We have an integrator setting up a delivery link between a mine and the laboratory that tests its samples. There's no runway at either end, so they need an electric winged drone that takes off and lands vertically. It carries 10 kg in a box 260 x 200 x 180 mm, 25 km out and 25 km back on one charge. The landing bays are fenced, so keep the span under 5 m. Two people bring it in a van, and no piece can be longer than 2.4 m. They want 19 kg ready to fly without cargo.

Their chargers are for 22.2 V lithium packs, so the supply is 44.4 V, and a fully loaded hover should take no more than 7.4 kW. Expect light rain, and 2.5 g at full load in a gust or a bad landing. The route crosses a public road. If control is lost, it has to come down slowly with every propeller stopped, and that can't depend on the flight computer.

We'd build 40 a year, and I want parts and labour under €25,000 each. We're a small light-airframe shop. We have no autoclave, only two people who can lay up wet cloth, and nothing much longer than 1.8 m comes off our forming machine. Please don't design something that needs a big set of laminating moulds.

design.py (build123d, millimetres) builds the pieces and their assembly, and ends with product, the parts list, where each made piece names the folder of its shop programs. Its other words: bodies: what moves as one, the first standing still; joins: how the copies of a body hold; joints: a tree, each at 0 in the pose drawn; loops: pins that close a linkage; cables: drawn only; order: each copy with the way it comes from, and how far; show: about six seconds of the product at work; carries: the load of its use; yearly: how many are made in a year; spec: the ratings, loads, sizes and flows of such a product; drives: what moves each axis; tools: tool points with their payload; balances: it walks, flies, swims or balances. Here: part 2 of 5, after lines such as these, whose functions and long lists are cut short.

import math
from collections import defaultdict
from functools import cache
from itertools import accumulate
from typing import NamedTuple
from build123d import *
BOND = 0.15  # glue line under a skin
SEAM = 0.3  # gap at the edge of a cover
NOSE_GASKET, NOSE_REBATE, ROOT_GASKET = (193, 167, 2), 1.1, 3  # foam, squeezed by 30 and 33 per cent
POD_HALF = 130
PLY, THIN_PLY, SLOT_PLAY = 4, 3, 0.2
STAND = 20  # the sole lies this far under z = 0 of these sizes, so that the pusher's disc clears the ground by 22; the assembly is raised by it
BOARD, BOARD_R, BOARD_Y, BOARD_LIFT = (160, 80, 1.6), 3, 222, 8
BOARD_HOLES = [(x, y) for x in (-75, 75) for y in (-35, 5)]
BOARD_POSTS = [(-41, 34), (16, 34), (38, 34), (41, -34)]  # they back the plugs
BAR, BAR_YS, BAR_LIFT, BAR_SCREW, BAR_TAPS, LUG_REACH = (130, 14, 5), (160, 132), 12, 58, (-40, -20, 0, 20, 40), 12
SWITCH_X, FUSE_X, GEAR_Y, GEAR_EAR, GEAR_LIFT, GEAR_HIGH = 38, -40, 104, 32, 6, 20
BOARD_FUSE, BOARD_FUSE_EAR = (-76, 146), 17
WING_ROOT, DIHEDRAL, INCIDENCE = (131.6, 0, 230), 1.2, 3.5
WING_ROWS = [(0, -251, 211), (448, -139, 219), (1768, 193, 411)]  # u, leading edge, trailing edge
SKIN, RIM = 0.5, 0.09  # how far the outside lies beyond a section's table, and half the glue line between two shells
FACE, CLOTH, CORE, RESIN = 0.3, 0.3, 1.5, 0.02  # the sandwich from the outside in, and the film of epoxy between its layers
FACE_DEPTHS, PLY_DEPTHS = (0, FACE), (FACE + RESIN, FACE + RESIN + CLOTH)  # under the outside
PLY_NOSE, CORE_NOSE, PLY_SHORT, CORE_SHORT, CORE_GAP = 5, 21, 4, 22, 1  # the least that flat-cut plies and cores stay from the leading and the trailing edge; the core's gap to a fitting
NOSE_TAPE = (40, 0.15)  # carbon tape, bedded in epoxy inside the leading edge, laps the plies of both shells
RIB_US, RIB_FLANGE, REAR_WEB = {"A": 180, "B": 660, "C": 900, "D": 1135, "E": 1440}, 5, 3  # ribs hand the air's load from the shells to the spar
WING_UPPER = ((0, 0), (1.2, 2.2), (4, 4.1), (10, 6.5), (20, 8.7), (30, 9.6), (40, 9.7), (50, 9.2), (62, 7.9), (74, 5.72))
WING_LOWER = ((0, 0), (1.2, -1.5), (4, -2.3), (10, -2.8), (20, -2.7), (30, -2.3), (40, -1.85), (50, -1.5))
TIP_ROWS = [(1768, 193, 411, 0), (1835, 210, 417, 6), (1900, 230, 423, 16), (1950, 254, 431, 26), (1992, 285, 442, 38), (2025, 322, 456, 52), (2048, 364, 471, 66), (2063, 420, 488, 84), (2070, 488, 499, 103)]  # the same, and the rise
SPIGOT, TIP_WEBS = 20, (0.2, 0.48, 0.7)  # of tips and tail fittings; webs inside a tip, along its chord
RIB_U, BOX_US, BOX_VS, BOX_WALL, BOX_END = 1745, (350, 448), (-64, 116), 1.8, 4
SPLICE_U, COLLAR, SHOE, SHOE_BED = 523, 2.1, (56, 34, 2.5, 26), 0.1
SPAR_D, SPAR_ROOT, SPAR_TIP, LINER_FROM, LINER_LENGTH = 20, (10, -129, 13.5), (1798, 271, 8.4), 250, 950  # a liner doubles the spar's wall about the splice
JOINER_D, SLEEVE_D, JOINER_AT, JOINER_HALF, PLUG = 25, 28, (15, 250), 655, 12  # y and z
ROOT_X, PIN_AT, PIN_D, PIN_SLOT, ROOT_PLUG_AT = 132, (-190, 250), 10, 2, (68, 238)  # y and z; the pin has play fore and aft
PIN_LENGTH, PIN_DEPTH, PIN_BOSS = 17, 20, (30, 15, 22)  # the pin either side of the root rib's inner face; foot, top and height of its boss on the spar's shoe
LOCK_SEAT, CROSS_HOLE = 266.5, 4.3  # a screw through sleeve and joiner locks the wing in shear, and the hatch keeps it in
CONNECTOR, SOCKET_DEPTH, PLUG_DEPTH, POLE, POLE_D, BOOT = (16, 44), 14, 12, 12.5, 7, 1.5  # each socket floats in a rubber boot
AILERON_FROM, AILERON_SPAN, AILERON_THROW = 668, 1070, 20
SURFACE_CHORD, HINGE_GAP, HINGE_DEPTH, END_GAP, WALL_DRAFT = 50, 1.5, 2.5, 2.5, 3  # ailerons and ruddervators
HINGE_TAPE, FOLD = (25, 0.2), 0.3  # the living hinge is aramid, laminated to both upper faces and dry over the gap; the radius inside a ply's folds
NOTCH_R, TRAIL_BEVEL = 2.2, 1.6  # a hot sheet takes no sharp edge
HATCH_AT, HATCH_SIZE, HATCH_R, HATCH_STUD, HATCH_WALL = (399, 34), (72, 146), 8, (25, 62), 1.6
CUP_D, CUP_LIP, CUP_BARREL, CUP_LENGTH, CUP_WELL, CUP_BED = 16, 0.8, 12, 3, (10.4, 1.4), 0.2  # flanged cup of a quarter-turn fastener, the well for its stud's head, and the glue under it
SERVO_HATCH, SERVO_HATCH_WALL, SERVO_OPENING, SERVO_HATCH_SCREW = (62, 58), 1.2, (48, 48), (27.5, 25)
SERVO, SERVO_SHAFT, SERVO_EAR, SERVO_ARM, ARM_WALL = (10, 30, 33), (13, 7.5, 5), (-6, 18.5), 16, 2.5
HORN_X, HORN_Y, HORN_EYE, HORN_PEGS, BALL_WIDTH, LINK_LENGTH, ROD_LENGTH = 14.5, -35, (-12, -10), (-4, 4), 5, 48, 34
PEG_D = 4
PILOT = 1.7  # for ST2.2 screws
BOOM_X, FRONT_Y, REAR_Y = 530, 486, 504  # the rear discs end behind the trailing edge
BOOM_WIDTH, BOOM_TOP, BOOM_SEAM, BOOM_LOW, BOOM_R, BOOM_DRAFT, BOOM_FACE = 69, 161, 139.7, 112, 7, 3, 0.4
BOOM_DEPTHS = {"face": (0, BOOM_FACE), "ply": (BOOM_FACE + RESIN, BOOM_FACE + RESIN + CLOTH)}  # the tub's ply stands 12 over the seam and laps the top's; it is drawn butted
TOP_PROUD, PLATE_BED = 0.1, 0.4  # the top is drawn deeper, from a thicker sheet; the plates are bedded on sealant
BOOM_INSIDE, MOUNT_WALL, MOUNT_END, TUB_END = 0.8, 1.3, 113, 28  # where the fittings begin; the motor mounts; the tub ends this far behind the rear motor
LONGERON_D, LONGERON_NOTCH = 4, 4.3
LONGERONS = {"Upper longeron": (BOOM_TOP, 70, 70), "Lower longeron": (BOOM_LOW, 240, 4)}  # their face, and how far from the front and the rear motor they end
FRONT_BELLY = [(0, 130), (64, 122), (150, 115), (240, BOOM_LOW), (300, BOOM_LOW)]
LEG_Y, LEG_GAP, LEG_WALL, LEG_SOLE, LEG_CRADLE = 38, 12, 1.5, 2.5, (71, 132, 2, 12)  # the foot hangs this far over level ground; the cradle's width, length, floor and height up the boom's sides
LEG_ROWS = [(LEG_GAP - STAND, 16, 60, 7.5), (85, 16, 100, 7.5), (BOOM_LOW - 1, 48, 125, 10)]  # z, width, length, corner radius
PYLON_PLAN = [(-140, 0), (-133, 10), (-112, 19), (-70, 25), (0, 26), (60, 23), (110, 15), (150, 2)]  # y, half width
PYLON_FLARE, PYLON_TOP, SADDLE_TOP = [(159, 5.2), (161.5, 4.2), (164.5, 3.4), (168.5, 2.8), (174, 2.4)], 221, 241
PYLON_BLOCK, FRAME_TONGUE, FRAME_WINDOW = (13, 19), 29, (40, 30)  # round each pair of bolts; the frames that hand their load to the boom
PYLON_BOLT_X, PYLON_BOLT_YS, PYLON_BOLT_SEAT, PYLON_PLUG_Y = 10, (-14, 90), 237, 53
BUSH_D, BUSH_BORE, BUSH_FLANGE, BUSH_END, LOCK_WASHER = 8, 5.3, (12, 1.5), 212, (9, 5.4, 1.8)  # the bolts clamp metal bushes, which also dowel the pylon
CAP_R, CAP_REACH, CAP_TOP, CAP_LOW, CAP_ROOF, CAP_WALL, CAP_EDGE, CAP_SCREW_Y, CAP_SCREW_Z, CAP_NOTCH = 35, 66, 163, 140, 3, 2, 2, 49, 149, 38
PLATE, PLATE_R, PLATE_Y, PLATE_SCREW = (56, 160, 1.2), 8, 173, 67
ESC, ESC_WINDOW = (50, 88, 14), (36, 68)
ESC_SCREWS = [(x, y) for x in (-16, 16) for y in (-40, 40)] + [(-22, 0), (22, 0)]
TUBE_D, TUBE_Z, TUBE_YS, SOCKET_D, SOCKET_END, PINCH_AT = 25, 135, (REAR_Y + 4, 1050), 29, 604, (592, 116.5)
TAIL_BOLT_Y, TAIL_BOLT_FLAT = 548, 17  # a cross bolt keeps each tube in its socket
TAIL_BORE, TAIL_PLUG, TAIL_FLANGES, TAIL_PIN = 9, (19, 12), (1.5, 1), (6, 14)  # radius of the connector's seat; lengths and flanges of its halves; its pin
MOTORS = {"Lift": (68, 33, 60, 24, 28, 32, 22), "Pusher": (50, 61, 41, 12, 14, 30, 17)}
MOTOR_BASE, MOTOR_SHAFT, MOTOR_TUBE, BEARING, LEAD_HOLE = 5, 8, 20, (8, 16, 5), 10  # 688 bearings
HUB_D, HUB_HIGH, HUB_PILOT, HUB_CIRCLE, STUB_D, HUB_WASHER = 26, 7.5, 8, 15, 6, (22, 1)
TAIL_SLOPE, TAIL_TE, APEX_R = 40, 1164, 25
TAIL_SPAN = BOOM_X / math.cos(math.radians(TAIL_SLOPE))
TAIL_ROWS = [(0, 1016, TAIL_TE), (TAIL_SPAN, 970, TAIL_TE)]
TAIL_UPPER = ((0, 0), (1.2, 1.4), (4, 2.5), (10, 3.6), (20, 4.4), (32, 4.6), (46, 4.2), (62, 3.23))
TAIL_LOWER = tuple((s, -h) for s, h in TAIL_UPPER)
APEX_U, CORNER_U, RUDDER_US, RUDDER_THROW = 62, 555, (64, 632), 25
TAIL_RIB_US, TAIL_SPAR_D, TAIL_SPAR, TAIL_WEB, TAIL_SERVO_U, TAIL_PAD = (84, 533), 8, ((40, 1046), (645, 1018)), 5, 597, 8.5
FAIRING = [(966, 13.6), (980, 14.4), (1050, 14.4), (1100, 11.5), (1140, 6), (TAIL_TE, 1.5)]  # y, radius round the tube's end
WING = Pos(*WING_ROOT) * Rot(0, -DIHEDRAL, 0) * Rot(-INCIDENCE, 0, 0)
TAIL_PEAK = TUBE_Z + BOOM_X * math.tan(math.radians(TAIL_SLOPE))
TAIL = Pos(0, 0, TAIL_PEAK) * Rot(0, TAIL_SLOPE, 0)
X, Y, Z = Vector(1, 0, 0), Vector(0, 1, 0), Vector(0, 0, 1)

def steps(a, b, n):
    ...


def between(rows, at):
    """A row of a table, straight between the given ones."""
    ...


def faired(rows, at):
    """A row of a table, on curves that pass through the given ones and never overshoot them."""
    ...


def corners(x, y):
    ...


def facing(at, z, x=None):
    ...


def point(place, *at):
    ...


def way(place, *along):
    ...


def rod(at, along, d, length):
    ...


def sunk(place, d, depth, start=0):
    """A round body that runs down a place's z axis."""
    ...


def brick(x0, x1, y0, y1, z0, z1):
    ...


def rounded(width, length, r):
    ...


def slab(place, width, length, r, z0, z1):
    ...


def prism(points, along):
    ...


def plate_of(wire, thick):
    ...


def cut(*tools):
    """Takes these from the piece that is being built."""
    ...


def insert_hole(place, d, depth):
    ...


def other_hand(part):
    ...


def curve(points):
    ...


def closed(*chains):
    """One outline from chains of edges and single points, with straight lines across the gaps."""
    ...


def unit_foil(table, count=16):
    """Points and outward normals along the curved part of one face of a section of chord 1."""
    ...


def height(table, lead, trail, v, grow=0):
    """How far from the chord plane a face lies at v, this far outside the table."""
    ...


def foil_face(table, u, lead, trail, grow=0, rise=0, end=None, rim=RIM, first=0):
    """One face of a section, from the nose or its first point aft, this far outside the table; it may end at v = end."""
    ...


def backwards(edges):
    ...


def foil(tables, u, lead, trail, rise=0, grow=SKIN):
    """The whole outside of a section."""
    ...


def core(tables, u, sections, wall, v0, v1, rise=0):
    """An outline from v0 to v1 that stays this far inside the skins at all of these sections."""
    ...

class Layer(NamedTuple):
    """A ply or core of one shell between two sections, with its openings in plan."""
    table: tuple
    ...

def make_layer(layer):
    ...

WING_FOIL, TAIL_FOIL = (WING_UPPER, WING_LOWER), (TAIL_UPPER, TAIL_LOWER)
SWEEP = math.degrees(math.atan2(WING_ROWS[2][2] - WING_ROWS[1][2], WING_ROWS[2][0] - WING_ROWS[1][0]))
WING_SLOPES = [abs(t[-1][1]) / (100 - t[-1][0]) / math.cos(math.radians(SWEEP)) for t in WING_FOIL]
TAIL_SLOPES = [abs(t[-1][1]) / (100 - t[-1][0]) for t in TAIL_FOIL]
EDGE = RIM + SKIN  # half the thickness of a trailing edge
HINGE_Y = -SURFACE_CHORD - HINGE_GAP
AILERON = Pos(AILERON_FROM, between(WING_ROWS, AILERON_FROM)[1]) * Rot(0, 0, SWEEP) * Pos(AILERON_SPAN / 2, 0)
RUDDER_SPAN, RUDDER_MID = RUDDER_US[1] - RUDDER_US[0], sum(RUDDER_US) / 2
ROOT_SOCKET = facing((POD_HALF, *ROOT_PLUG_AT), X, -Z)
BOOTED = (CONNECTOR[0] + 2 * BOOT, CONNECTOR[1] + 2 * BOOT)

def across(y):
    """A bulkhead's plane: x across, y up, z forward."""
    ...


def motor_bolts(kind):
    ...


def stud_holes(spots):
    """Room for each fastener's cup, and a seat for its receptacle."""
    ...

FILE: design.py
GEAR_SCREWS = [(x + ear, GEAR_Y) for x in (SWITCH_X, FUSE_X) for ear in (-GEAR_EAR, GEAR_EAR)] + [(BOARD_FUSE[0], BOARD_FUSE[1] + ear) for ear in (-BOARD_FUSE_EAR, BOARD_FUSE_EAR)]
BAR_SCREWS = [(x, y) for y in BAR_YS for x in (-BAR_SCREW, BAR_SCREW)]
BOARD_SCREWS = [(x, BOARD_Y + y) for x, y in BOARD_HOLES]


def make_power_carrier():  # insulates and carries bus bars, switch, fuses and board
    with BuildPart() as carrier:
        with BuildSketch():
            with Locations((0, 176)):
                RectangleRounded(168, 168, 6)
            for y, size in ((BOARD_Y, (128, 58)), (sum(BAR_YS) / 2, (96, 50))):
                with Locations((0, y)):
                    RectangleRounded(*size, 8, mode=Mode.SUBTRACT)
        extrude(amount=2)
        add([rod((x, BOARD_Y + y, 0), Z, 5, BOARD_LIFT) for x, y in BOARD_POSTS])
        for spots, d, high in ((BOARD_SCREWS, 3, BOARD_LIFT), (BAR_SCREWS, 4, BAR_LIFT), (GEAR_SCREWS, 3, GEAR_LIFT)):
            add([rod((*at, 0), Z, 2 * d + 1.5, high) for at in spots])
            cut(*[rod((*at, 0), Z, d + 1, high) for at in spots])
    return carrier.part


@cache
def make_bus_bar():
    with BuildPart() as bar:
        with BuildSketch():
            RectangleRounded(BAR[0], BAR[1], 3)
            with Locations((-BAR_SCREW, 0), (BAR_SCREW, 0)):
                Circle(2.25, mode=Mode.SUBTRACT)
            with Locations(*[(x, 0) for x in BAR_TAPS]):
                Circle(2.5, mode=Mode.SUBTRACT)  # M5
        extrude(amount=BAR[2])
    return bar.part


def make_power_board():
    with BuildPart() as board:
        with BuildSketch():
            RectangleRounded(BOARD[0], BOARD[1], BOARD_R)
            with Locations(*BOARD_HOLES):
                Circle(1.6, mode=Mode.SUBTRACT)
        extrude(amount=BOARD[2])
    return board.part


# ======================================================================== wing
TO_WING = WING.inverse()
PYLON = Pos(BOOM_X, 0, 0)
ROOT_RIB = Pos(ROOT_X + PLY / 2, *WING_ROOT[1:]) * Rot(-INCIDENCE, 0, 0)
SPAR_WAY, SPAR_LENGTH = (Vector(SPAR_TIP) - Vector(SPAR_ROOT)).normalized(), int(math.dist(SPAR_TIP, SPAR_ROOT))
SLEEVE_FROM, SLEEVE_WAY = point(TO_WING, POD_HALF, *JOINER_AT), way(TO_WING, 1, 0, 0)
SLEEVE_LENGTH = JOINER_HALF + PLUG - POD_HALF  # it stops on the pod's sleeve
WING_TUBES = [(SPAR_ROOT, SPAR_WAY, SPAR_D), (SLEEVE_FROM, SLEEVE_WAY, SLEEVE_D)]
PYLON_BOLTS = [(x, y) for y in PYLON_BOLT_YS for x in (-PYLON_BOLT_X, PYLON_BOLT_X)]
LOCK = Pos(BOOM_X, JOINER_AT[0], LOCK_SEAT)


def wing_at(u):
    return between(WING_ROWS, u)


def wing_top(u, v):
    return Vector(u, v, height(WING_UPPER, *wing_at(u), v, SKIN))


def on_line(start, along, u):
    return Vector(start) + along * ((u - Vector(start).X) / along.X)


def hatch_spot(du, dv):
    u, v = HATCH_AT[0] + du, HATCH_AT[1] + dv
    along = wing_top(u + 4, v) - wing_top(u - 4, v)
    return facing(wing_top(u, v), along.cross(wing_top(u, v + 4) - wing_top(u, v - 4)), along)


HATCH_STUDS = [hatch_spot(*at) for at in corners(*HATCH_STUD)]


def under_surface(slopes, y):
    """The lower face of a wing or control surface, this far from the trailing edge."""
    return Pos(0, y, -EDGE + slopes[1] * y) * Rot(math.degrees(math.atan(slopes[1])), 0, 0)


def servo_seat(slopes, seat):
    """Where the servo's hatch lies, for a rod of LINK_LENGTH."""
    eye, y = point(under_surface(slopes, HORN_Y), 0, *HORN_EYE), -100
    for _ in range(8):
        y += (eye - point(seat(y), 0, SERVO_SHAFT[1], SERVO_SHAFT[2] - SERVO_ARM)).length - LINK_LENGTH
    return seat(y)


WING_SERVO = servo_seat(WING_SLOPES, lambda y: under_surface(WING_SLOPES, y))
TAIL_SERVO = servo_seat(TAIL_SLOPES, lambda y: Pos(0, y, -TAIL_PAD))


def aileron_notch(sign, grow, depth=30):
    """The aileron's room, whose drafted and rounded walls are formed with the skin and close it."""
    lean, slope, r = math.tan(math.radians(WALL_DRAFT)), WING_SLOPES[sign < 0], NOTCH_R - grow
    rim = [(r * math.sin(a) - NOTCH_R, NOTCH_R - r * math.cos(a)) for a in steps(0, math.pi / 3, 2)]
    wires = []
    for rise, out in [(-depth - 15, grow - lean * (depth + 15 - NOTCH_R)), *rim, (FACE - grow, NOTCH_R + 3)]:
        x, y, corner = AILERON_SPAN / 2 + END_GAP + out, HINGE_Y - out, END_GAP + 0.3 * grow
        half = [(x - corner, y), (x, y + corner), (x, 45)]
        wires.append(Wire.make_polygon([(u, v, sign * (EDGE - slope * v + rise)) for u, v in half + [(-u, v) for u, v in half[::-1]]]))
    return AILERON * Solid.make_loft(wires, ruled=True)


def skin_room(table, rows, inset, depth, flare=0):
    """What a face or ply is formed over: its inside, a bevel behind it, and a plinth of that depth under the chord plane."""
    sign, run = -math.copysign(1, table[1][1]), 2 * TRAIL_BEVEL
    return Solid.make_loft([closed(foil_face(table, u, lead, trail, SKIN - inset), (u, trail + run, sign * run * 0.6), (u, trail + run + flare * depth, sign * depth), (u, lead - flare * depth, sign * depth)) for u, lead, trail in rows], ruled=True)


def wing_rows(u0, u1):
    return [(u, *wing_at(u)) for u in (u0, WING_ROWS[1][0], u1)]


def wing_skin(table, depths=FACE_DEPTHS, start=0):
    sign, span, (outer, inner) = math.copysign(1, table[1][1]), WING_ROWS[-1][0], depths
    add(Solid.make_loft([closed(foil_face(table, *row, SKIN - outer), (row[0], row[2] + TRAIL_BEVEL - 4.5 * outer, sign * RIM)) for row in wing_rows(start, span)], ruled=True))
    cut(aileron_notch(sign, outer), skin_room(table, wing_rows(start - 2, span + 2), inner, 3).cut(aileron_notch(sign, inner)))


PLY_JOINT = HATCH_AT[0] + HATCH_SIZE[0] / 2 + 0.5  # the upper plies meet on the pylon box, at the hatch's outer edge


@cache
def make_upper_outer_ply_left():
    with BuildPart() as ply:
        wing_skin(WING_UPPER, PLY_DEPTHS, PLY_JOINT)
    return ply.part


def make_upper_outer_ply_right():
    return other_hand(make_upper_outer_ply_left())


@cache
def make_upper_skin_left():
    with BuildPart() as skin:
        wing_skin(WING_UPPER)
        cut(slab(Pos(*HATCH_AT), *HATCH_SIZE, HATCH_R, 0, 60))
    return skin.part


# Openings in the lower skin: place, width, length, corner radius
LOWER_WINDOWS = [(Pos(point(AILERON * WING_SERVO, 0, 0, 0).X, point(AILERON * WING_SERVO, 0, 0, 0).Y) * Rot(0, 0, SWEEP), *SERVO_OPENING, 3.5),
                 (Pos(*tuple(point(TO_WING, BOOM_X, PYLON_PLUG_Y, 232))[:2]), CONNECTOR[0] + 5, CONNECTOR[1] + 5, 3.5)]
PYLON_HOLE, PYLON_HOLES = BUSH_D + 1.5, [point(TO_WING, BOOM_X + x, y, 230) for x, y in [*PYLON_BOLTS, (0, JOINER_AT[0])]]
SERVO_HOLES = [point(AILERON * WING_SERVO, *at, 0) for at in corners(*SERVO_HATCH_SCREW)]


@cache
def make_lower_skin_left():
    with BuildPart() as skin:
        wing_skin(WING_LOWER)
        cut(*[slab(*window, -20, 0) for window in LOWER_WINDOWS], *[rod((p.X, p.Y, 0), -Z, d, 20) for spots, d in ((PYLON_HOLES, PYLON_HOLE), (SERVO_HOLES, 3)) for p in spots])
    return skin.part


def make_upper_skin_right():
    return other_hand(make_upper_skin_left())


def make_lower_skin_right():
    return other_hand(make_lower_skin_left())


REAR_WEB_Y = HINGE_Y - NOTCH_R - 0.2 - REAR_WEB  # its front face


@cache
def wing_layer(table, outer, core):
    """The inner and the outer panel's plies lap by 25, and are drawn butted"""
    kink, gap = WING_ROWS[1][0], CORE_GAP
    us = [[(0, kink - 0.2), (kink + 0.2, WING_ROWS[2][0])], [(PLY + 3 * gap, kink - 0.2), (kink + 0.2, RIB_U - THIN_PLY / 2 - gap)]][core][outer]
    front = REAR_WEB_Y - gap / 2 if core else REAR_WEB_Y + REAR_WEB
    notch = AILERON * rounded(AILERON_SPAN + 2 * (END_GAP + NOTCH_R + 0.3), -2 * front, 2)
    if core and outer:  # the core stops at the fittings, which bear on the ply
        frame = LOWER_WINDOWS[0][0] * rounded(SERVO_HATCH[0] + 2 * gap, SERVO_HATCH[1] + 2 * gap, 5)
        openings = [notch] + [frame, Pos(kink, SLEEVE_FROM.Y) * rounded(2 * (SLEEVE_LENGTH - kink + 3), SLEEVE_D, 5)] * (table is WING_LOWER)
    elif core:
        openings = [Pos(kink, sum(BOX_VS) / 2) * rounded(2 * (kink - BOX_US[0] + gap), BOX_VS[1] - BOX_VS[0] + 2 * gap, 2)]
    elif table is WING_UPPER:
        us, openings = (0, PLY_JOINT - 0.4), [Pos(PLY_JOINT, HATCH_AT[1]) * rounded(2 * HATCH_SIZE[0] + 2, HATCH_SIZE[1] + 1, HATCH_R)]
    else:
        (place, *size), spots, d = (LOWER_WINDOWS[0], SERVO_HOLES, 3) if outer else (LOWER_WINDOWS[1], PYLON_HOLES, PYLON_HOLE)
        openings = [place * rounded(*size), *[Pos(p.X, p.Y) * Face(Wire.make_circle(d / 2)) for p in spots]] + [notch] * outer
    return Layer(table, [(u, *wing_at(u)) for u in us], core, CORE_SHORT if core else PLY_SHORT, openings)


WING_LAYERS = {f"{face} {panel} {kind}": (table, panel == "outer", kind == "core") for face, table in zip(("Upper", "Lower"), WING_FOIL) for kind in ("ply", "core") for panel in ("inner", "outer")}


@cache
def make_wing_layer(name, side=1):
    return make_layer(wing_layer(*WING_LAYERS[name])) if side > 0 else other_hand(make_wing_layer(name))


def web_section(slopes, y, thick):
    """Between the plies of both shells, from y before the trailing edge."""
    return [(v, side * (RIM - slope * v - BOND)) for side, slope, vs in ((1, slopes[0], (y, y + thick)), (-1, slopes[1], (y + thick, y))) for v in vs]


@cache
def make_rear_web():  # closes the torsion box before the aileron
    with BuildPart() as web:
        with BuildSketch(Plane.YZ):
            Polygon(*web_section(WING_SLOPES, REAR_WEB_Y, REAR_WEB), align=None)
        extrude(amount=AILERON_SPAN / 2 + END_GAP, both=True)
    return web.part


def rib_window(sections, v0, v1, wall=RIB_FLANGE):
    face = Face(core(WING_FOIL, -5, sections, wall, v0, v1))
    return Solid.extrude(face.fillet_2d(2, face.vertices()), X * 10)


@cache
def make_wing_rib(u):  # the last one bears on the plies, the others on the cores
    sections, spar, sleeve = [wing_at(u + d) for d in (-THIN_PLY / 2, THIN_PLY / 2)], on_line(SPAR_ROOT, SPAR_WAY, u), on_line(SLEEVE_FROM, SLEEVE_WAY, u)
    lead, trail, wall = sections[1][0], sections[0][1], BOND + (CORE + 0.05) * (u < RIB_U)
    end = trail + (REAR_WEB_Y - BOND) / math.cos(math.radians(SWEEP)) if AILERON_FROM < u < RIB_U else trail - CORE_SHORT - 8
    tubes = [(spar, SPAR_D + 1.3, SPAR_D + 0.2)] + [(sleeve, SLEEVE_D + 0.4, SLEEVE_D + 0.3)] * (u < SLEEVE_LENGTH)  # the swept spar needs a slot
    marks = [lead + 28, *[at.Y + side * (d / 2 + 7) for at, d, _ in tubes for side in (-1, 1)], trail - 78]
    with BuildPart() as rib:
        add(plate_of(core(WING_FOIL, 0, sections, wall, lead + (NOSE_TAPE[0] / 2 + 1 if u < RIB_U else 4), end), THIN_PLY))
        with BuildSketch(Plane.YZ):
            for at, long, high in tubes:
                with Locations((at.Y, at.Z)):
                    SlotOverall(long, high)
        extrude(amount=THIN_PLY, both=True, mode=Mode.SUBTRACT)
        cut(*[rib_window(sections, v0, v1, wall + RIB_FLANGE) for v0, v1 in zip(marks[::2], marks[1::2])])
    return rib.part


def collars(u0, u1):
    """A collar on the spar, one on the sleeve, and the web between them."""
    (a, b), lift = [[on_line(start, along, u) for start, along, _ in WING_TUBES] for u in (u0 + 3, u1 - 3)], Z * 8
    web = Solid.make_loft([Wire.make_polygon([p + lift, q + lift, q - lift, p - lift]) for p, q in (a, b)], ruled=True)
    return [web] + [rod(on_line(start, along, u0), along, d + 2 * COLLAR, u1 - u0) for start, along, d in WING_TUBES]


def shoe_body():
    """In the wing's frame."""
    rib, inner = TO_WING * ROOT_RIB, PLY / 2 + SHOE_BED
    collar = rod(Vector(SPAR_ROOT) - SPAR_WAY * 9, SPAR_WAY, SPAR_D + 2 * COLLAR, SHOE[3] + 9).cut(rib * brick(-20, inner + 1, -300, 0, -50, 50))
    return collar.fuse(slab(rib * facing((inner, *SPAR_ROOT[1:]), X, Y), *SHOE[:2], 6, 0, SHOE[2]))


@cache
def make_spar_shoe_left():  # holds the spar's end and the root pin on the root rib
    (foot, top, high), seat = PIN_BOSS, TO_WING * facing((ROOT_X + PLY + SHOE_BED, *PIN_AT), X, Y)
    reach = SPAR_ROOT[1] - PIN_AT[0]
    with BuildPart() as shoe:
        add(shoe_body())
        add(seat * Solid.make_cone(foot / 2, top / 2, high))
        add([slab(seat * Pos(reach / 2, 0), reach, wide, 0, 0, tall) for wide, tall in ((foot, SHOE[2]), (SHOE[2], high))])  # a sole and a web tie the boss to the spar's socket
        cut(rod(SPAR_ROOT, SPAR_WAY, SPAR_D + 0.2, 2 * SHOE[3]), seat * rod((0, 0, -SHOE_BED), Z, PIN_D + 0.2, PIN_DEPTH))
    return shoe.part


def make_spar_shoe_right():
    return other_hand(make_spar_shoe_left())


def nose_line(tables, u, lead, trail, grow):
    """Round the inside of a leading edge, for the width of the tape."""
    chord, faces = trail - lead, []
    for table in tables:
        sign, rows = math.copysign(1, table[1][1]), unit_foil(table, 160)
        runs = accumulate((b[0] - a[0]).length * chord for a, b in zip(rows[:1] + rows, rows))
        spots = [(run, lead + p.X * chord + n.X * grow, sign * RIM * (run > 0) + p.Y * chord + n.Y * grow) for run, (p, n) in zip(runs, rows)]
        faces.append([Vector(u, *between(spots, run)) for run in [NOSE_TAPE[0] / 2 * f ** 1.6 for f in steps(0, 1, 9)]])
    return [curve(faces[0][:0:-1] + faces[1])]


def nose_tape(tables, rows):
    add(Solid.make_loft([closed(nose_line(tables, *row, -BOND), backwards(nose_line(tables, *row, -BOND - NOSE_TAPE[1]))) for row in rows], ruled=True))


HARNESS_WAY = (point(TO_WING, ROOT_X, *ROOT_PLUG_AT), Vector(BOX_US[0], PYLON_PLUG_Y, 15))
SERVO_WAY = (Vector(BOX_US[1], PYLON_PLUG_Y + 8, 15), Vector(RIB_US["C"], 130, 10), point(AILERON * WING_SERVO, -24, -28, 8.3))


@cache
def make_wing_nose_tape_left():
    with BuildPart() as tape:
        nose_tape(WING_FOIL, wing_rows(5.5, RIB_U - THIN_PLY / 2 - 0.1))
    return tape.part


def make_wing_nose_tape_right():
    return other_hand(make_wing_nose_tape_left())


def root_plate(thick, wall, play):
    sections, back = [wing_at(0), wing_at(6)], ROOT_RIB.inverse()
    add(plate_of(core(WING_FOIL, 0, sections, wall, sections[1][0] + 4, sections[0][1] - 16), thick))
    cut(*[rod(point(back, 120, *at), X, d + play, 30) for at, d in ((JOINER_AT, SLEEVE_D), (PIN_AT, PIN_D))])
    cut(slab(back * ROOT_SOCKET, CONNECTOR[0] + play, CONNECTOR[1] + play, 0, -10, 20))
    return sections


@cache
def make_root_rib():
    with BuildPart() as rib:
        root_plate(PLY, BOND, 0.2)
    return rib.part


@cache
def make_root_gasket():  # at its free thickness
    with BuildPart() as gasket:
        cut(rib_window(root_plate(ROOT_GASKET, 0.5, 1), -170, -55))
    return gasket.part


def hatch_sheet(high, low):
    """A layer that follows the upper face round the hatch."""
    line = lambda u, lift: [wing_top(u, v) + Z * lift for v in steps(HATCH_AT[1] - 85, HATCH_AT[1] + 85, 10)]
    return Solid.make_loft([closed([curve(line(u, high))], [curve(line(u, low)[::-1])]) for u in (BOX_US[0] + 4, BOX_US[1] - 4)], ruled=True)


@cache
def make_wing_hatch_left():
    with BuildPart() as hatch:
        add(hatch_sheet(0, -HATCH_WALL))
        add(slab(Pos(*HATCH_AT), HATCH_SIZE[0] - 2 * SEAM, HATCH_SIZE[1] - 2 * SEAM, HATCH_R - SEAM, 0, 60), mode=Mode.INTERSECT)
        cut(*[sunk(s, CUP_BARREL + 0.3, 4, -2) for s in HATCH_STUDS])
    return hatch.part


def make_wing_hatch_right():
    return other_hand(make_wing_hatch_left())


@cache
def make_pylon_box_left():  # joins spar, sleeve and pylon inside the wing
    shell = lambda wall, us, v0, v1: Solid.make_loft([core(WING_FOIL, u, [wing_at(u)], wall, v0, v1) for u in us], ruled=True)
    bolts, lock, (u0, u1), (v0, v1) = [TO_WING * PYLON * Pos(*at, PYLON_BOLT_SEAT) for at in PYLON_BOLTS], TO_WING * LOCK, BOX_US, BOX_VS
    bosses = [sunk(s, CUP_D - 1, 11, -3) for s in HATCH_STUDS] + [sunk(b, 14, 15) for b in bolts] + [sunk(lock, 11, 45)]
    # The front bolts hang on both tubes, and the rear ones on a web between the ends
    bosses += [*collars(HATCH_AT[0] - 14, HATCH_AT[0] + 12), brick(HATCH_AT[0] - 9, HATCH_AT[0] + 7, -44, 12, -20, 8), brick(u0, u1, PYLON_BOLT_YS[1] + 5, PYLON_BOLT_YS[1] + 8, -20, 40)]
    with BuildPart() as box:
        add(shell(BOND, BOX_US, v0, v1))
        cut(shell(BOND + BOX_WALL, (u0 + BOX_END, u1 - BOX_END), v0 + 2, v1 - 2).cut(*bosses))
        cut(slab(Pos(*HATCH_AT), HATCH_SIZE[0] - 12, HATCH_SIZE[1] - 12, HATCH_R, 15, 60).cut(*bosses))
        cut(hatch_sheet(5, -HATCH_WALL) & slab(Pos(*HATCH_AT), HATCH_SIZE[0] + 1, HATCH_SIZE[1] + 1, HATCH_R, 0, 60))
        add(collars(u1 - 6, SPLICE_U))
        stud_holes(HATCH_STUDS)
        cut(*[sunk(b, BUSH_D + 0.2, 16, -1) for b in bolts], *[sunk(b, BUSH_FLANGE[0] + 0.6, 0, -40) for b in bolts], sunk(lock, 4.5, 46, -1))
        cut(rod(SPAR_ROOT, SPAR_WAY, SPAR_D + 0.2, 600), rod(SLEEVE_FROM, SLEEVE_WAY, SLEEVE_D + 0.2, SLEEVE_LENGTH), slab(*LOWER_WINDOWS[1], -20, 0))
        cut(slab(facing(HARNESS_WAY[1], X, Y), 38, 12, 5, -1, BOX_END + 1), rod(SERVO_WAY[0] + X, -X, 10, BOX_END + 2))  # ways for the cables
    return box.part


def make_pylon_box_right():
    return other_hand(make_pylon_box_left())


def pylon_plan(z, grow=0, end=None):
    rows = [r for r in PYLON_PLAN if end is None or r[0] < end]
    points = [Vector(half + grow * (k > 0), y - grow * max(1 - k / 2, 0) + grow * (k == len(rows) - 1), z) for k, (y, half) in enumerate(rows)]
    return closed([Edge.make_spline([Vector(-p.X, p.Y, z) for p in points[:0:-1]] + points)])


LOCK_NUT = facing((0, JOINER_AT[0], PYLON_TOP), -Z)

@cache
def make_saddle_left():
    """The wing's part of the pylon, in the boom's frame."""
    with BuildPart() as saddle:
        extrude(Face(pylon_plan(PYLON_TOP)), amount=SADDLE_TOP - PYLON_TOP, dir=Z)
        cut(*[slab(Pos(0, y), width, length, 6, PYLON_TOP + 2, SADDLE_TOP + 1) for y, width, length in ((-111, 26, 30), (-58, 42, 68))])
        cut(PYLON.inverse() * WING * Solid.make_loft([foil(WING_FOIL, u, *wing_at(u), grow=SKIN + 0.15) for u in BOX_US], ruled=True))
        cut(*[rod((*at, PYLON_TOP), Z, BUSH_D + 0.2, 20) for at in PYLON_BOLTS], slab(Pos(0, PYLON_PLUG_Y), CONNECTOR[0] + 0.3, CONNECTOR[1] + 0.3, 0, PYLON_TOP, SADDLE_TOP))
        cut(insert_hole(LOCK_NUT, 4, 6), rod(LOCK_NUT.position, Z, 4.5, 20))
    return saddle.part


def make_saddle_right():
    return other_hand(make_saddle_left())


@cache
def make_wing_tip_left():
    count, start = len(TIP_ROWS) - 1, TIP_ROWS[0][0]
    rows = [faired([(k, *r) for k, r in enumerate(TIP_ROWS)], k) for k in steps(0, count, 2 * count)]
    lead, trail = wing_at(start)
    shift = SPAR_WAY * (-SPIGOT / SPAR_WAY.X)
    webs = [prism([(u, a + (b - a) * share + side, -20) for side, ends in ((-0.5, (0, 6)), (0.5, (6, 0))) for u, a, b, _ in (rows[k] for k in ends)], Z * 80) for share in TIP_WEBS]
    with BuildPart() as tip:
        add(Pos(BOND, 0, 0) * Solid.make_loft([foil(WING_FOIL, *r, SKIN + 1.3 * (r[3] / rows[-1][3]) ** 2) for r in rows]))
        add(Solid.extrude(Face(core(WING_FOIL, start + 1, [(lead, trail)], BOND, lead + 5, trail - 18)), shift))
        socket = rod(on_line(SPAR_ROOT, SPAR_WAY, start - SPIGOT - 2), SPAR_WAY, SPAR_D + 4, SPAR_TIP[0] - start + SPIGOT + 6)
        cut(Solid.make_loft([core(WING_FOIL, u, [(a, b)], 0.6, a + 5, b - 20, rise) for u, a, b, rise in [(start + 3, lead + 1, trail, 0), *rows[1:13]]]).cut(socket, *webs))
        cut(*[Pos(start + 5, 0, 0) * Solid.extrude(Face(core(WING_FOIL, 0, [(lead, trail)], 2.2, lead + v0, lead + v1)), shift * 1.3) for v0, v1 in ((14, 57), (92, 180))])
        cut(rod(SPAR_TIP, -SPAR_WAY, SPAR_D + 0.2, 100))
    return tip.part


def make_wing_tip_right():
    return other_hand(make_wing_tip_left())


@cache
def make_root_pin():  # z = 0 on the root rib's inner face
    with BuildPart() as pin:
        with BuildSketch(Plane.XZ):
            r = PIN_D / 2
            Polygon((0, -PIN_DEPTH), (r - 1, -PIN_DEPTH), (r, 2 - PIN_DEPTH), (r, PIN_LENGTH - 2), (r - 1, PIN_LENGTH), (0, PIN_LENGTH), align=None)
        revolve(axis=Axis.Z)
    return pin.part


@cache
def make_pylon_bush():  # z = 0 under the flange
    with BuildPart() as bush:
        with BuildSketch(Plane.XZ):
            r, bore, flange, length = BUSH_D / 2, BUSH_BORE / 2, BUSH_FLANGE[0] / 2, PYLON_BOLT_SEAT - BUSH_END
            Polygon((bore, -BUSH_FLANGE[1]), (flange, -BUSH_FLANGE[1]), (flange, 0), (r, 0), (r, length - 0.5), (r - 0.5, length), (bore, length), align=None)
        revolve(axis=Axis.Z)
    return bush.part


@cache
def make_sleeve_plug():  # the joiner's stop
    with BuildPart() as plug:
        Cylinder(JOINER_D / 2 - 0.05, PLUG, align=(Align.CENTER, Align.CENTER, Align.MIN))
        chamfer(plug.edges().group_by(Axis.Z)[0], 0.6)
        cut(rod((0, 0, 2.5), Z, JOINER_D - 4, PLUG))
    return plug.part


# ======================================================================== control surfaces
def surface_section(slopes, inset=0):
    """y and z round a control surface from its trailing edge, this far inside: upper face, hinge face, bevel, lower face."""
    top = EDGE + slopes[0] * SURFACE_CHORD
    bevel = SURFACE_CHORD - round((top + EDGE + slopes[1] * SURFACE_CHORD - HINGE_DEPTH) / 2)
    points = [Vector(p) for p in ((0, EDGE), (-SURFACE_CHORD, top), (-SURFACE_CHORD, top - HINGE_DEPTH), (-bevel, -EDGE - slopes[1] * bevel), (0, -EDGE))]
    normals = [Z.cross(b - a).normalized() for a, b in zip(points, points[1:])]
    return [tuple(p + (m + n) * (inset / (1 + m.dot(n))))[:2] for p, m, n in zip(points, normals[:1] + normals, normals + normals[-1:])]


def surface_core_section(slopes):
    """Its sharpest corner is broken, for the ply's fold."""
    tail, (y, z), *rest = surface_section(slopes, CLOTH + RESIN)
    return [tail, (y + 2 * FOLD, z - 2 * FOLD * slopes[0]), (y, z - 2 * FOLD), *rest]


def peg_holes(slopes, x):
    return [under_surface(slopes, HORN_Y) * Pos(x + HORN_X + ARM_WALL / 2, y) for y in HORN_PEGS]


SURFACES = {"Aileron": (WING_SLOPES, AILERON_SPAN, 0), "Ruddervator left": (TAIL_SLOPES, RUDDER_SPAN, TAIL_SERVO_U - RUDDER_MID), "Ruddervator right": (TAIL_SLOPES, RUDDER_SPAN, RUDDER_MID - TAIL_SERVO_U)}


@cache
def make_surface(name):
    """One carbon ply, folded round the core."""
    slopes, span, horn_x = SURFACES[name]
    outside, inside = surface_section(slopes), surface_section(slopes, CLOTH)
    with BuildPart() as surface:
        with BuildSketch(Plane.YZ):
            with BuildLine():
                FilletPolyline(*outside, radius=FOLD + CLOTH)
                FilletPolyline(*inside, radius=FOLD)
                for end in (0, -1):
                    Line(outside[end], inside[end])
            make_face()
        extrude(amount=span / 2, both=True)
        cut(*[sunk(hole, PEG_D, 0.5, -1) for hole in peg_holes(slopes, horn_x)])
    return surface.part


@cache
def make_surface_core(name):
    slopes, span, horn_x = SURFACES[name]
    with BuildPart() as filling:
        with BuildSketch(Plane.YZ):
            Polygon(*surface_core_section(slopes), align=None)
        extrude(amount=span / 2, both=True)
        for hole in peg_holes(slopes, horn_x):
            cut(sunk(hole, PEG_D, 0.5, -3.5), hole * Pos(0, 0, 3.5) * Solid.make_cone(PEG_D / 2, 0, 0.3 * PEG_D))
    return filling.part


def hinge_line(slopes):
    """On the upper face, over the middle of the gap."""
    y = HINGE_Y + HINGE_GAP / 2
    return Pos(0, y, EDGE - slopes[0] * y)


@cache
def make_hinge_tape(span):
    with BuildPart() as tape:
        with BuildSketch(Plane.XY.offset(RESIN)):
            Rectangle(span, HINGE_TAPE[0])
        extrude(amount=HINGE_TAPE[1])
    return tape.part


@cache
def make_horn():  # z = 0 on the surface's lower face
    with BuildPart() as horn:
        with BuildSketch(Plane.YZ):
            with Locations(HORN_EYE):
                Circle(3.2)
            Polygon((-7, 0), (HORN_EYE[0] - 2.7, HORN_EYE[1] + 1.5), (HORN_EYE[0] + 1.5, HORN_EYE[1] - 2.7), (7, -1), (7, 0), align=None)
            with Locations(HORN_EYE):
                Circle(1.05, mode=Mode.SUBTRACT)
        extrude(amount=ARM_WALL / 2, both=True)
        add(slab(Pos(), 20, 16, 2, -1.2, 0))
        add([rod((0, y, 0), Z, PEG_D - 0.15, 3) for y in HORN_PEGS])
    return horn.part


@cache
def make_servo_hatch():
    ears = [(SERVO_EAR[0], y) for y in (-SERVO_EAR[1], SERVO_EAR[1])]
    with BuildPart() as hatch:
        with BuildSketch():
            RectangleRounded(*SERVO_HATCH, 4)
            with Locations(*corners(*SERVO_HATCH_SCREW)):
                Circle(1.2, mode=Mode.SUBTRACT)
            with Locations((HORN_X + ARM_WALL / 2, SERVO_SHAFT[1])):
                RectangleRounded(ARM_WALL + 1.2, 20, 1, mode=Mode.SUBTRACT)
        extrude(amount=-SERVO_HATCH_WALL)
        add([rod((*at, 0), Z, 6, SERVO_SHAFT[2] - 1) for at in ears])
        cut(*[rod((*at, -2), Z, PILOT, 8) for at in ears])
    return hatch.part


@cache
def make_servo_frame():
    with BuildPart() as frame:
        with BuildSketch():
            RectangleRounded(*SERVO_HATCH, 4)
            RectangleRounded(*SERVO_OPENING, 3.5, mode=Mode.SUBTRACT)
            with Locations(*corners(*SERVO_HATCH_SCREW)):
                Circle(PILOT / 2, mode=Mode.SUBTRACT)
        extrude(amount=5)
    return frame.part


# ======================================================================== tail
TAIL_SPAR_WAY, TAIL_SPAR_LENGTH = (Vector(TAIL_SPAR[1]) - Vector(TAIL_SPAR[0])).normalized(), int(math.dist(*TAIL_SPAR))
TAIL_SKIN_US = (APEX_U + SEAM, CORNER_U - SEAM)
TAIL_WEB_Y = TAIL_TE + HINGE_Y - TAIL_WEB


def tail_at(u):
    return between(TAIL_ROWS, u)


def make_tail_skin(table, depths=FACE_DEPTHS):
    end, (outer, inner) = TAIL_TE + HINGE_Y, depths
    with BuildPart() as skin:
        add(Solid.make_loft([closed(foil_face(table, u, *tail_at(u), SKIN - outer, end=end), backwards(foil_face(table, u, *tail_at(u), SKIN - inner, end=end))) for u in TAIL_SKIN_US], ruled=True))
    return skin.part


@cache
def make_tail_skin_a():
    """Outer skin of the left panel, inner skin of the right."""
    return make_tail_skin(TAIL_UPPER)


@cache
def make_tail_skin_b():
    return make_tail_skin(TAIL_LOWER)


TAIL_WEB_SECTION = [(TAIL_TE + y, z) for y, z in web_section(TAIL_SLOPES, HINGE_Y - TAIL_WEB, TAIL_WEB)]


@cache
def make_tail_web():
    with BuildPart() as web:
        with BuildSketch(Plane.YZ.offset(TAIL_SKIN_US[0])):
            Polygon(*TAIL_WEB_SECTION, align=None)
        extrude(amount=TAIL_SKIN_US[1] - TAIL_SKIN_US[0], dir=X)
    return web.part


@cache
def make_tail_rib(u):
    sections, spar = [tail_at(u - THIN_PLY / 2)], on_line(TAIL_SPAR[0], TAIL_SPAR_WAY, u)
    with BuildPart() as rib:
        add(plate_of(core(TAIL_FOIL, 0, sections, BOND, sections[0][0] + 4, TAIL_WEB_Y - BOND), THIN_PLY))
        cut(rod((-5, spar.Y, 0), X, TAIL_SPAR_D + 0.4, 10), slab(facing((-5, spar.Y + 26, 0), X, Y), 24, 6, 2.5, 0, 10))
    return rib.part


TAIL_BAY_ROWS = [(u, *tail_at(u)) for u in (TAIL_RIB_US[0] + THIN_PLY / 2 + 0.1, TAIL_RIB_US[1] - THIN_PLY / 2 - 0.1)]


@cache
def make_tail_nose_tape():
    with BuildPart() as tape:
        nose_tape(TAIL_FOIL, TAIL_BAY_ROWS)
    return tape.part


def tail_core(table):
    """It lies between the ribs, before the web."""
    return Layer(table, TAIL_BAY_ROWS, True, TAIL_WEB + CORE_GAP / 2 - HINGE_Y)


def tail_spigot(u, along, wall=BOND):
    """It runs from u along the spar, and has the section inside the skins at its own narrower end."""
    low = min(u, u + along)
    lead, trail = tail_at(low)
    section = Face(core(TAIL_FOIL, low, [(lead, trail)], wall, lead + 5, TAIL_WEB_Y - 1.5))
    return Solid.extrude(section, TAIL_SPAR_WAY * (abs(along) / TAIL_SPAR_WAY.X))


def make_tail_apex():
    bend = APEX_R * math.tan(math.radians(TAIL_SLOPE))
    centre = Pos(0, 0, TAIL_PEAK - APEX_R / math.cos(math.radians(TAIL_SLOPE)))
    room = lambda u, at: core(TAIL_FOIL, at, [tail_at(u)], 0.5, tail_at(u)[0] + 5, TAIL_TE - 25)
    outside = lambda u, at: foil(TAIL_FOIL, at, *tail_at(u))
    arch = lambda section: Solid.revolve(Face(centre * Rot(0, -TAIL_SLOPE, 0) * Pos(0, 0, APEX_R) * section(bend, 0)), 2 * TAIL_SLOPE, Axis(centre.position, Y))
    with BuildPart() as leg:
        add(Solid.make_loft([outside(u, u) for u in (bend, APEX_U)], ruled=True))
        add(tail_spigot(APEX_U - 1, SPIGOT))
        cut(Solid.make_loft([room(u, u) for u in (bend, APEX_U - 8)], ruled=True))
        cut(rod(TAIL_SPAR[0], TAIL_SPAR_WAY, TAIL_SPAR_D + 0.2, 60), slab(facing((bend, 1078, 0), X, Y), 42, 6, 2.5, 0, 70))
    with BuildPart() as apex:
        add(arch(outside))
        cut(arch(room))
        add([TAIL * leg.part, (TAIL * leg.part).mirror(Plane.YZ)])
    return apex.part


@cache
def make_tail_corner_left():
    seat, axis = Pos(TAIL_SERVO_U, TAIL_TE) * TAIL_SERVO, Axis((TAIL_SPAN, 0, 0), Y)
    outline = Edge.make_spline([Vector(TAIL_SPAN + r, y, 0) for y, r in [(y, faired(FAIRING, y)[0]) for y in steps(FAIRING[0][0], FAIRING[-1][0], 14)]])
    with BuildPart() as corner:
        add(Solid.make_loft([foil(TAIL_FOIL, u, *tail_at(u)) for u in (CORNER_U, TAIL_SPAN - 0.5)], ruled=True))
        add(tail_spigot(CORNER_U + 1, -SPIGOT))
        for us in ((CORNER_U + 4, RUDDER_US[1] + 4), (RUDDER_US[1] + 15, TAIL_SPAN - 17)):
            cut(Solid.make_loft([core(TAIL_FOIL, u, [tail_at(u)], 0.5, tail_at(u)[0] + 5, TAIL_WEB_Y + 2) for u in us], ruled=True))
        add(Solid.revolve(Face(closed([outline], (TAIL_SPAN, FAIRING[-1][0], 0), (TAIL_SPAN, FAIRING[0][0], 0))), 360, axis))
        add(slab(seat, *SERVO_HATCH, 4, 0, 5))
        cut(slab(seat, SERVO_HATCH[0] + 0.6, SERVO_HATCH[1] + 0.6, 4, -5, 0), slab(seat, *SERVO_OPENING, 3.5, -1, 6), *[rod(point(seat, *at, -1), Z, PILOT, 7) for at in corners(*SERVO_HATCH_SCREW)])
        cut(brick(CORNER_U - 1, RUDDER_US[1] + END_GAP, TAIL_TE + HINGE_Y, TAIL_TE + 1, -20, 20), rod(TAIL_SPAR[1], -TAIL_SPAR_WAY, TAIL_SPAR_D + 0.2, 120))
        cut(rod((TAIL_SPAN, TUBE_YS[1], 0), -Y, TUBE_D + 0.2, 100), rod((TAIL_SPAN, TUBE_YS[1] - 1, 0), Y, 19, 38))
        cut(slab(facing((TAIL_SERVO_U, 1070, 1.5), X, Y), 26, 7, 3, 0, TAIL_SPAN - TAIL_SERVO_U))  # way for the servo's lead
        cut(slab(facing((CORNER_U - SPIGOT, 1066, 0), X, Y), 60, 7, 3, 0, SPIGOT + 6), rod((RUDDER_US[1], 996, 0), X, 6, 18))
    return corner.part


def make_tail_corner_right():
    return other_hand(make_tail_corner_left())


# ======================================================================== booms
ROTOR_YS = {-1: -FRONT_Y, 1: REAR_Y}
ARMS = {end: Pos(0, y) * Rot(0, 0, 180 * (end > 0)) for end, y in ROTOR_YS.items()}
TOP_YS = (CAP_REACH + SEAM - FRONT_Y, REAR_Y - CAP_REACH - SEAM)
LONGERON_LENGTHS = {name: FRONT_Y + REAR_Y - front - rear for name, (_, front, rear) in LONGERONS.items()}
FRAME_YS = (PYLON_BOLT_YS[0] - PYLON_BLOCK[0] / 2 - RESIN - PLY, PYLON_BOLT_YS[1] + PYLON_BLOCK[0] / 2 + RESIN)  # their front faces
# Openings in the top: place, width, length, corner radius
TOP_WINDOWS = [(arm * Pos(0, PLATE_Y), ESC[0] + 1, ESC[1] + 24, 3.5) for arm in ARMS.values()]
TOP_HOLES = [point(arm, 0, PLATE_Y + y, BOOM_TOP) for arm in ARMS.values() for y in (-PLATE_SCREW, PLATE_SCREW)]
LID_WINDOWS = TOP_WINDOWS + [(Pos(0, PYLON_PLUG_Y), 24, 60, 8)] + [(Pos(0, y + PLY / 2), FRAME_TONGUE + 0.6, PLY + 0.6, 0) for y in FRAME_YS]


def boom_side(z, inset=0):
    return BOOM_WIDTH / 2 - inset - abs(z - BOOM_SEAM) * math.tan(math.radians(BOOM_DRAFT))


def boom_section(y, levels, inset=0, beyond=0):
    """From the seam to the floor, the roof or both; one half alone may run on beyond the seam."""
    outward = lambda z: math.copysign(1, z - BOOM_SEAM)
    flats = [z - inset * outward(z) for z in levels]
    rim = (boom_side(BOOM_SEAM, inset) + beyond * math.tan(math.radians(BOOM_DRAFT)), BOOM_SEAM - beyond * outward(flats[0]))
    half = [(boom_side(z, inset), z) for z in flats]
    half.insert(1, rim)
    face = Face(Wire.make_polygon([(x, y, z) for x, z in half] + [(-x, y, z) for x, z in half[::-1]]))
    return face.fillet_2d(BOOM_R - inset, [v for v in face.vertices() if abs(v.Z - rim[1]) > 0.01])


def corner_centre(level):
    """Of the section's radius at the floor or the roof."""
    z = level - math.copysign(BOOM_R, level - BOOM_SEAM)
    return Vector(boom_side(z, BOOM_R), 0, z)


def longeron_at(name):
    level = LONGERONS[name][0]
    return corner_centre(level) + Vector(1, 0, math.copysign(1, level - BOOM_SEAM)).normalized() * (BOOM_R - BOOM_DEPTHS["ply"][1] - RESIN - LONGERON_D / 2)


def longeron_notches(y0, y1, names=LONGERONS):
    """Open toward the corners."""
    spots = [(longeron_at(name), math.copysign(3, LONGERONS[name][0] - BOOM_SEAM)) for name in names]
    return [slab(across(y1) * Pos(side * (at.X + 3), at.Z + out), LONGERON_NOTCH + 6, LONGERON_NOTCH + 6, LONGERON_NOTCH / 2, 0, y1 - y0) for at, out in spots for side in (-1, 1)]


def arm_body(rear, end, inset=0, roof=(BOOM_TOP,), beyond=0):
    """Round about the motor, and on toward the pylon."""
    section = lambda y: boom_section(y, (BOOM_LOW if rear else faired(FRONT_BELLY, y)[0], *roof), inset, beyond)
    nose = Solid.revolve((section(0) & brick(0, 50, -1, 1, 0, 300)).faces()[0], 180, Axis((0, 0, 0), -Z))
    return Solid.make_loft([section(y).outer_wire() for y in steps(0, end, 1 if rear else 8)]).fuse(nose)


def tub_body(inset, beyond=0):
    front = FRONT_BELLY[-2][0]
    return (ARMS[-1] * arm_body(False, front, inset, (), beyond)).fuse(ARMS[1] * arm_body(True, FRONT_Y + REAR_Y - front, inset, (), beyond))


def pylon_body(inset, top=PYLON_TOP):
    (z, grow), flare = PYLON_FLARE[-1], Solid.make_loft([pylon_plan(z, grow - inset) for z, grow in PYLON_FLARE])
    return flare.fuse(Solid.make_loft([pylon_plan(at, grow * (PYLON_TOP - at) / (PYLON_TOP - z) - inset) for at in (z, top)], ruled=True))


def top_body(inset, beyond=0, over=0):
    """It may run on past the top's ends."""
    return Solid.extrude(boom_section(TOP_YS[0] - over, (BOOM_TOP,), inset, beyond), Y * (TOP_YS[1] - TOP_YS[0] + 2 * over))


def dee(r, reach, z0, z1):
    """The plan of a motor cap: round about the motor, square toward the pylon."""
    return Solid.extrude(Face(closed([Edge.make_three_point_arc((-r, 0, z0), (0, -r, z0), (r, 0, z0))], (r, reach, z0), (-r, reach, z0))), Z * (z1 - z0))


def cap_screws(rear):
    sides = [facing((side * CAP_R, y, CAP_SCREW_Z), X * side) for y in (CAP_SCREW_Y, 5)[:1 + rear] for side in (-1, 1)]
    return sides + [facing((0, -CAP_R, CAP_SCREW_Z), -Y)] * (not rear)


@cache
def make_boom_tub(layer):
    outer, inner = BOOM_DEPTHS[layer]
    with BuildPart() as tub:
        add(tub_body(outer, -RIM))
        cut(tub_body(inner, 1), brick(-50, 50, REAR_Y + TUB_END, REAR_Y + 50, 0, BOOM_TOP))
    return tub.part


@cache
def make_boom_top():
    with BuildPart() as top:
        add([top_body(-TOP_PROUD, -RIM), pylon_body(0, PYLON_TOP - BOND)])
        cut(top_body(BOOM_FACE, 1, 1), pylon_body(BOOM_FACE, PYLON_TOP + 1))
        cut(*[slab(*window, BOOM_TOP - 3, BOOM_TOP + 1) for window in TOP_WINDOWS], *[sunk(Pos(at), 4, 3, -1) for at in TOP_HOLES])
    return top.part


@cache
def make_boom_top_ply():  # it runs on under the pylon, and closes the tube there
    outer, inner = BOOM_DEPTHS["ply"]
    with BuildPart() as ply:
        add(top_body(outer, -RIM))
        cut(top_body(inner, 1, 1), *[slab(*window, BOOM_TOP - 3, BOOM_TOP + 1) for window in LID_WINDOWS], *[sunk(Pos(at), 4, 3, -1) for at in TOP_HOLES])
    return ply.part


@cache
def make_pylon_ply():  # its foot laps the top's ply, and is drawn butted
    outer, inner = BOOM_DEPTHS["ply"]
    with BuildPart() as ply:
        add(pylon_body(outer, PYLON_TOP - BOND))
        cut(pylon_body(inner, PYLON_TOP + 1), brick(-50, 50, -200, 200, 0, BOOM_TOP - BOOM_FACE))
    return ply.part


@cache
def make_pylon_head():  # takes the four bolts and the socket
    (long, deep), plug = PYLON_BLOCK, Pos(0, PYLON_PLUG_Y)
    bosses = [brick(-30, 30, y - long / 2, y + long / 2, 0, PYLON_TOP) for y in PYLON_BOLT_YS] + [slab(plug, BOOTED[0] + 4, BOOTED[1] + 4, 2, PYLON_TOP - SOCKET_DEPTH - 2, PYLON_TOP)]
    with BuildPart() as head:
        extrude(Face(pylon_plan(PYLON_TOP, -BOOM_INSIDE)), amount=deep, dir=-Z)
        cut(brick(-30, 30, -200, 200, 0, PYLON_TOP - 10).cut(*bosses), Solid.extrude(Face(pylon_plan(PYLON_TOP - 2, -BOOM_INSIDE - MOUNT_WALL, 120)), -Z * deep).cut(*bosses))
        cut(*[slab(Pos(0, y), width, length, 8, 0, PYLON_TOP) for y, width, length in ((-108, 22, 30), (-58, 36, 54))])
        for x, y in PYLON_BOLTS:  # the rear bushes have play fore and aft
            cut(insert_hole(Pos(x, y, BUSH_END), 5, 11), slab(Pos(x, y), BUSH_D + 0.3, BUSH_D + 0.3 + (y > 0), BUSH_D / 2, BUSH_END, PYLON_TOP))
            cut(Pos(x, y, PYLON_TOP - 0.8) * Solid.make_cone(BUSH_D / 2, BUSH_D / 2 + 1.2, 1))
        cut(slab(plug, BOOTED[0] + 0.2, BOOTED[1] + 0.2, 0, PYLON_TOP - SOCKET_DEPTH, PYLON_TOP + 1), slab(plug, *CONNECTOR, 2, BOOM_TOP, PYLON_TOP))
    return head.part


@cache
def make_pylon_frame():  # its tongue is bonded to the pylon's head, and the rods lie in its corners
    with BuildPart() as frame:
        extrude(boom_section(0, (BOOM_LOW, BOOM_TOP), BOOM_INSIDE), amount=PLY, dir=Y)
        add(brick(-FRAME_TONGUE / 2, FRAME_TONGUE / 2, 0, PLY, BOOM_TOP - 5, PYLON_TOP - 2.2))
        cut(slab(across(PLY) * Pos(0, BOOM_SEAM), *FRAME_WINDOW, 8, 0, PLY), *longeron_notches(0, PLY))
    return frame.part


def leg_body(inset, lift=0):
    """It narrows from the boom to its foot."""
    return Solid.make_loft([(Pos(0, LEG_Y, z + lift) * rounded(wide - 2 * inset, long - 2 * inset, r - inset)).outer_wire() for z, wide, long, r in LEG_ROWS], ruled=True)


@cache
def make_boom_leg():  # keeps the aircraft from tipping off its skid; its end walls stand under the pylon's frames
    wide, long, floor, lap = LEG_CRADLE
    with BuildPart() as leg:
        add(leg_body(0))
        add(slab(Pos(0, LEG_Y), wide, long, 1.5, BOOM_LOW - BOND - floor, BOOM_LOW + lap))
        cut(leg_body(LEG_WALL, LEG_SOLE).cut(brick(-30, 30, LEG_Y - LEG_WALL / 2, LEG_Y + LEG_WALL / 2, -STAND, BOOM_LOW)))  # hollow, but for a web
        cut(Solid.extrude(boom_section(LEG_Y - long / 2 - 1, (BOOM_LOW,), -BOND), Y * (long + 2)))
    return leg.part


def make_motor_mount(rear):
    seat, names, roof = CAP_R - CAP_WALL - 0.2, list(LONGERONS)[:1 + rear], BOOM_TOP - BOOM_INSIDE
    starts, screw = {name: LONGERONS[name][1 + rear] - 0.5 for name in names}, Pos(0, PLATE_Y - PLATE_SCREW, roof)
    collar = dee(CAP_R + 2, CAP_REACH + 3, CAP_LOW - 3, CAP_TOP).cut(dee(seat - 2.2, CAP_REACH - 1, CAP_LOW - 4, CAP_TOP - CAP_ROOF - 2))
    bosses = [sunk(s, 9, 8) for s in cap_screws(rear)] + [sunk(screw, 9, 6)]
    bosses += [rod(sided(side, longeron_at(name)) + Y * (starts[name] - 1.5), Y, LONGERON_NOTCH + 3, MOUNT_END) for name in names for side in (-1, 1)]
    bosses += [brick(-CAP_R, CAP_R, 0.5, 3.5, BOOM_LOW, CAP_TOP)] * rear  # a bulkhead hands the tail's moment to the rods
    with BuildPart() as mount:
        add(arm_body(rear, MOUNT_END, BOOM_INSIDE))
        cut(arm_body(rear, MOUNT_END + 1, BOOM_INSIDE + MOUNT_WALL).cut(collar, *bosses))
        cut(dee(CAP_R + 1, CAP_REACH + SEAM, CAP_LOW - SEAM, CAP_TOP).cut(dee(seat, CAP_REACH + 1, CAP_LOW - 1, CAP_TOP - CAP_ROOF)))
        cut(dee(seat - 8, CAP_REACH - 5, CAP_TOP - CAP_ROOF - 5, CAP_TOP), slab(Pos(0, 54), 42, 88, 12, BOOM_LOW - 1, FRONT_BELLY[0][1] + 4))
        cut(*[sunk(s, 4, 9) for s in cap_screws(rear)], insert_hole(screw, 3, 7))
        if rear:
            add(rod((0, 2, TUBE_Z), -Y, CAP_NOTCH - 2, BOOM_WIDTH / 2 + 2.2))
            add(brick(-2, 2, -24, 2, BOOM_LOW + 1.5, TUBE_Z - 10))
            cut(rod((0, 4, TUBE_Z), -Y, SOCKET_D + 0.2, 46))
            cut(*[rod((x, 5, BOOM_LOW + 3.4), -Y, 3, 46) for x in (-7, 7)])  # drains
        for name in names:
            cut(*longeron_notches(starts[name], MOUNT_END + 1, [name]))
    return mount.part


@cache
def make_front_mount():
    return make_motor_mount(False)


@cache
def make_rear_mount():
    return make_motor_mount(True)


@cache
def make_plate_block():  # takes a controller plate's inner screw; z = 0 is its glued face
    with BuildPart() as block:
        add([slab(Pos(), 44, 18, 4, -1.5, 0), sunk(Pos(), 9, 6)])
        cut(insert_hole(Pos(), 3, 7))
    return block.part


@cache
def make_tail_socket():
    """In the boom's frame; a screw across its slit pinches the tube, and a bolt passes through it."""
    face, floor, (y, z) = REAR_Y + BOOM_WIDTH / 2 + 0.2, TUBE_YS[0] - sum(TAIL_FLANGES), PINCH_AT
    with BuildPart() as socket:
        with BuildSketch(Plane.XY.offset(TUBE_Z)):
            bore = TUBE_D / 2 + 0.15
            Polygon((TAIL_BORE, REAR_Y - 2), (SOCKET_D / 2, REAR_Y - 2), (SOCKET_D / 2, face), (CAP_NOTCH / 2 - 1, face), (15.5, SOCKET_END - 25), (15, SOCKET_END - 1), (14, SOCKET_END), (bore + 0.5, SOCKET_END), (bore, SOCKET_END - 1), (bore, floor), (TAIL_BORE, floor), align=None)
        revolve(axis=Axis((0, 0, TUBE_Z), Y))
        add([slab(facing((-6, y, z + 0.25), X, Y), 13, 10.5, 3, 0, 12)] + [rod((side * (bore + 2), TAIL_BOLT_Y, TUBE_Z), X * side, 10, TAIL_BOLT_FLAT - bore - 2) for side in (-1, 1)])
        cut(brick(-0.75, 0.75, SOCKET_END - 34, SOCKET_END + 1, 100, TUBE_Z), rod((-8, y, z), X, 4.5, 16))
        cut(rod((-20, TAIL_BOLT_Y, TUBE_Z), X, CROSS_HOLE, 40), *[rod((side * TAIL_BOLT_FLAT, TAIL_BOLT_Y, TUBE_Z), X * side, 11, 3) for side in (-1, 1)])
    return socket.part


def make_motor_cap(rear):
    with BuildPart() as cap:
        add(dee(CAP_R, CAP_REACH, CAP_LOW, CAP_TOP))
        fillet(cap.edges().group_by(Axis.Z)[-1].sort_by(Axis.Y)[:-1], CAP_EDGE)
        cut(dee(CAP_R - CAP_WALL, CAP_REACH + 1, CAP_LOW - 1, CAP_TOP - CAP_ROOF))
        if rear:
            cut(brick(-CAP_NOTCH / 2, CAP_NOTCH / 2, -CAP_R - 1, 0, CAP_LOW - 1, CAP_TOP - CAP_ROOF))
        with BuildSketch(Plane.XY.offset(CAP_TOP)):
            with Locations(*motor_bolts("Lift")):
                Circle(2.25)
            with Locations((0, 0), (0, MOTORS["Lift"][6])):
                Circle(LEAD_HOLE / 2)
        extrude(amount=-CAP_ROOF, mode=Mode.SUBTRACT)
        cut(*[sunk(s, 3.4, 4, -1) for s in cap_screws(rear)])
    return cap.part


@cache
def make_front_cap():
    return make_motor_cap(False)


@cache
def make_rear_cap():
    return make_motor_cap(True)


@cache
def make_controller_plate():
    with BuildPart() as plate:
        with BuildSketch():
            RectangleRounded(PLATE[0], PLATE[1], PLATE_R)
            RectangleRounded(*ESC_WINDOW, 2, mode=Mode.SUBTRACT)
            with Locations(*ESC_SCREWS):
                Circle(1.4, mode=Mode.SUBTRACT)
            with Locations((0, -PLATE_SCREW), (0, PLATE_SCREW)):
                Circle(1.7, mode=Mode.SUBTRACT)
        extrude(amount=PLATE[2])
    return plate.part


HUB_SCREWS = corners(*[HUB_CIRCLE / 2 * math.sqrt(0.5)] * 2)
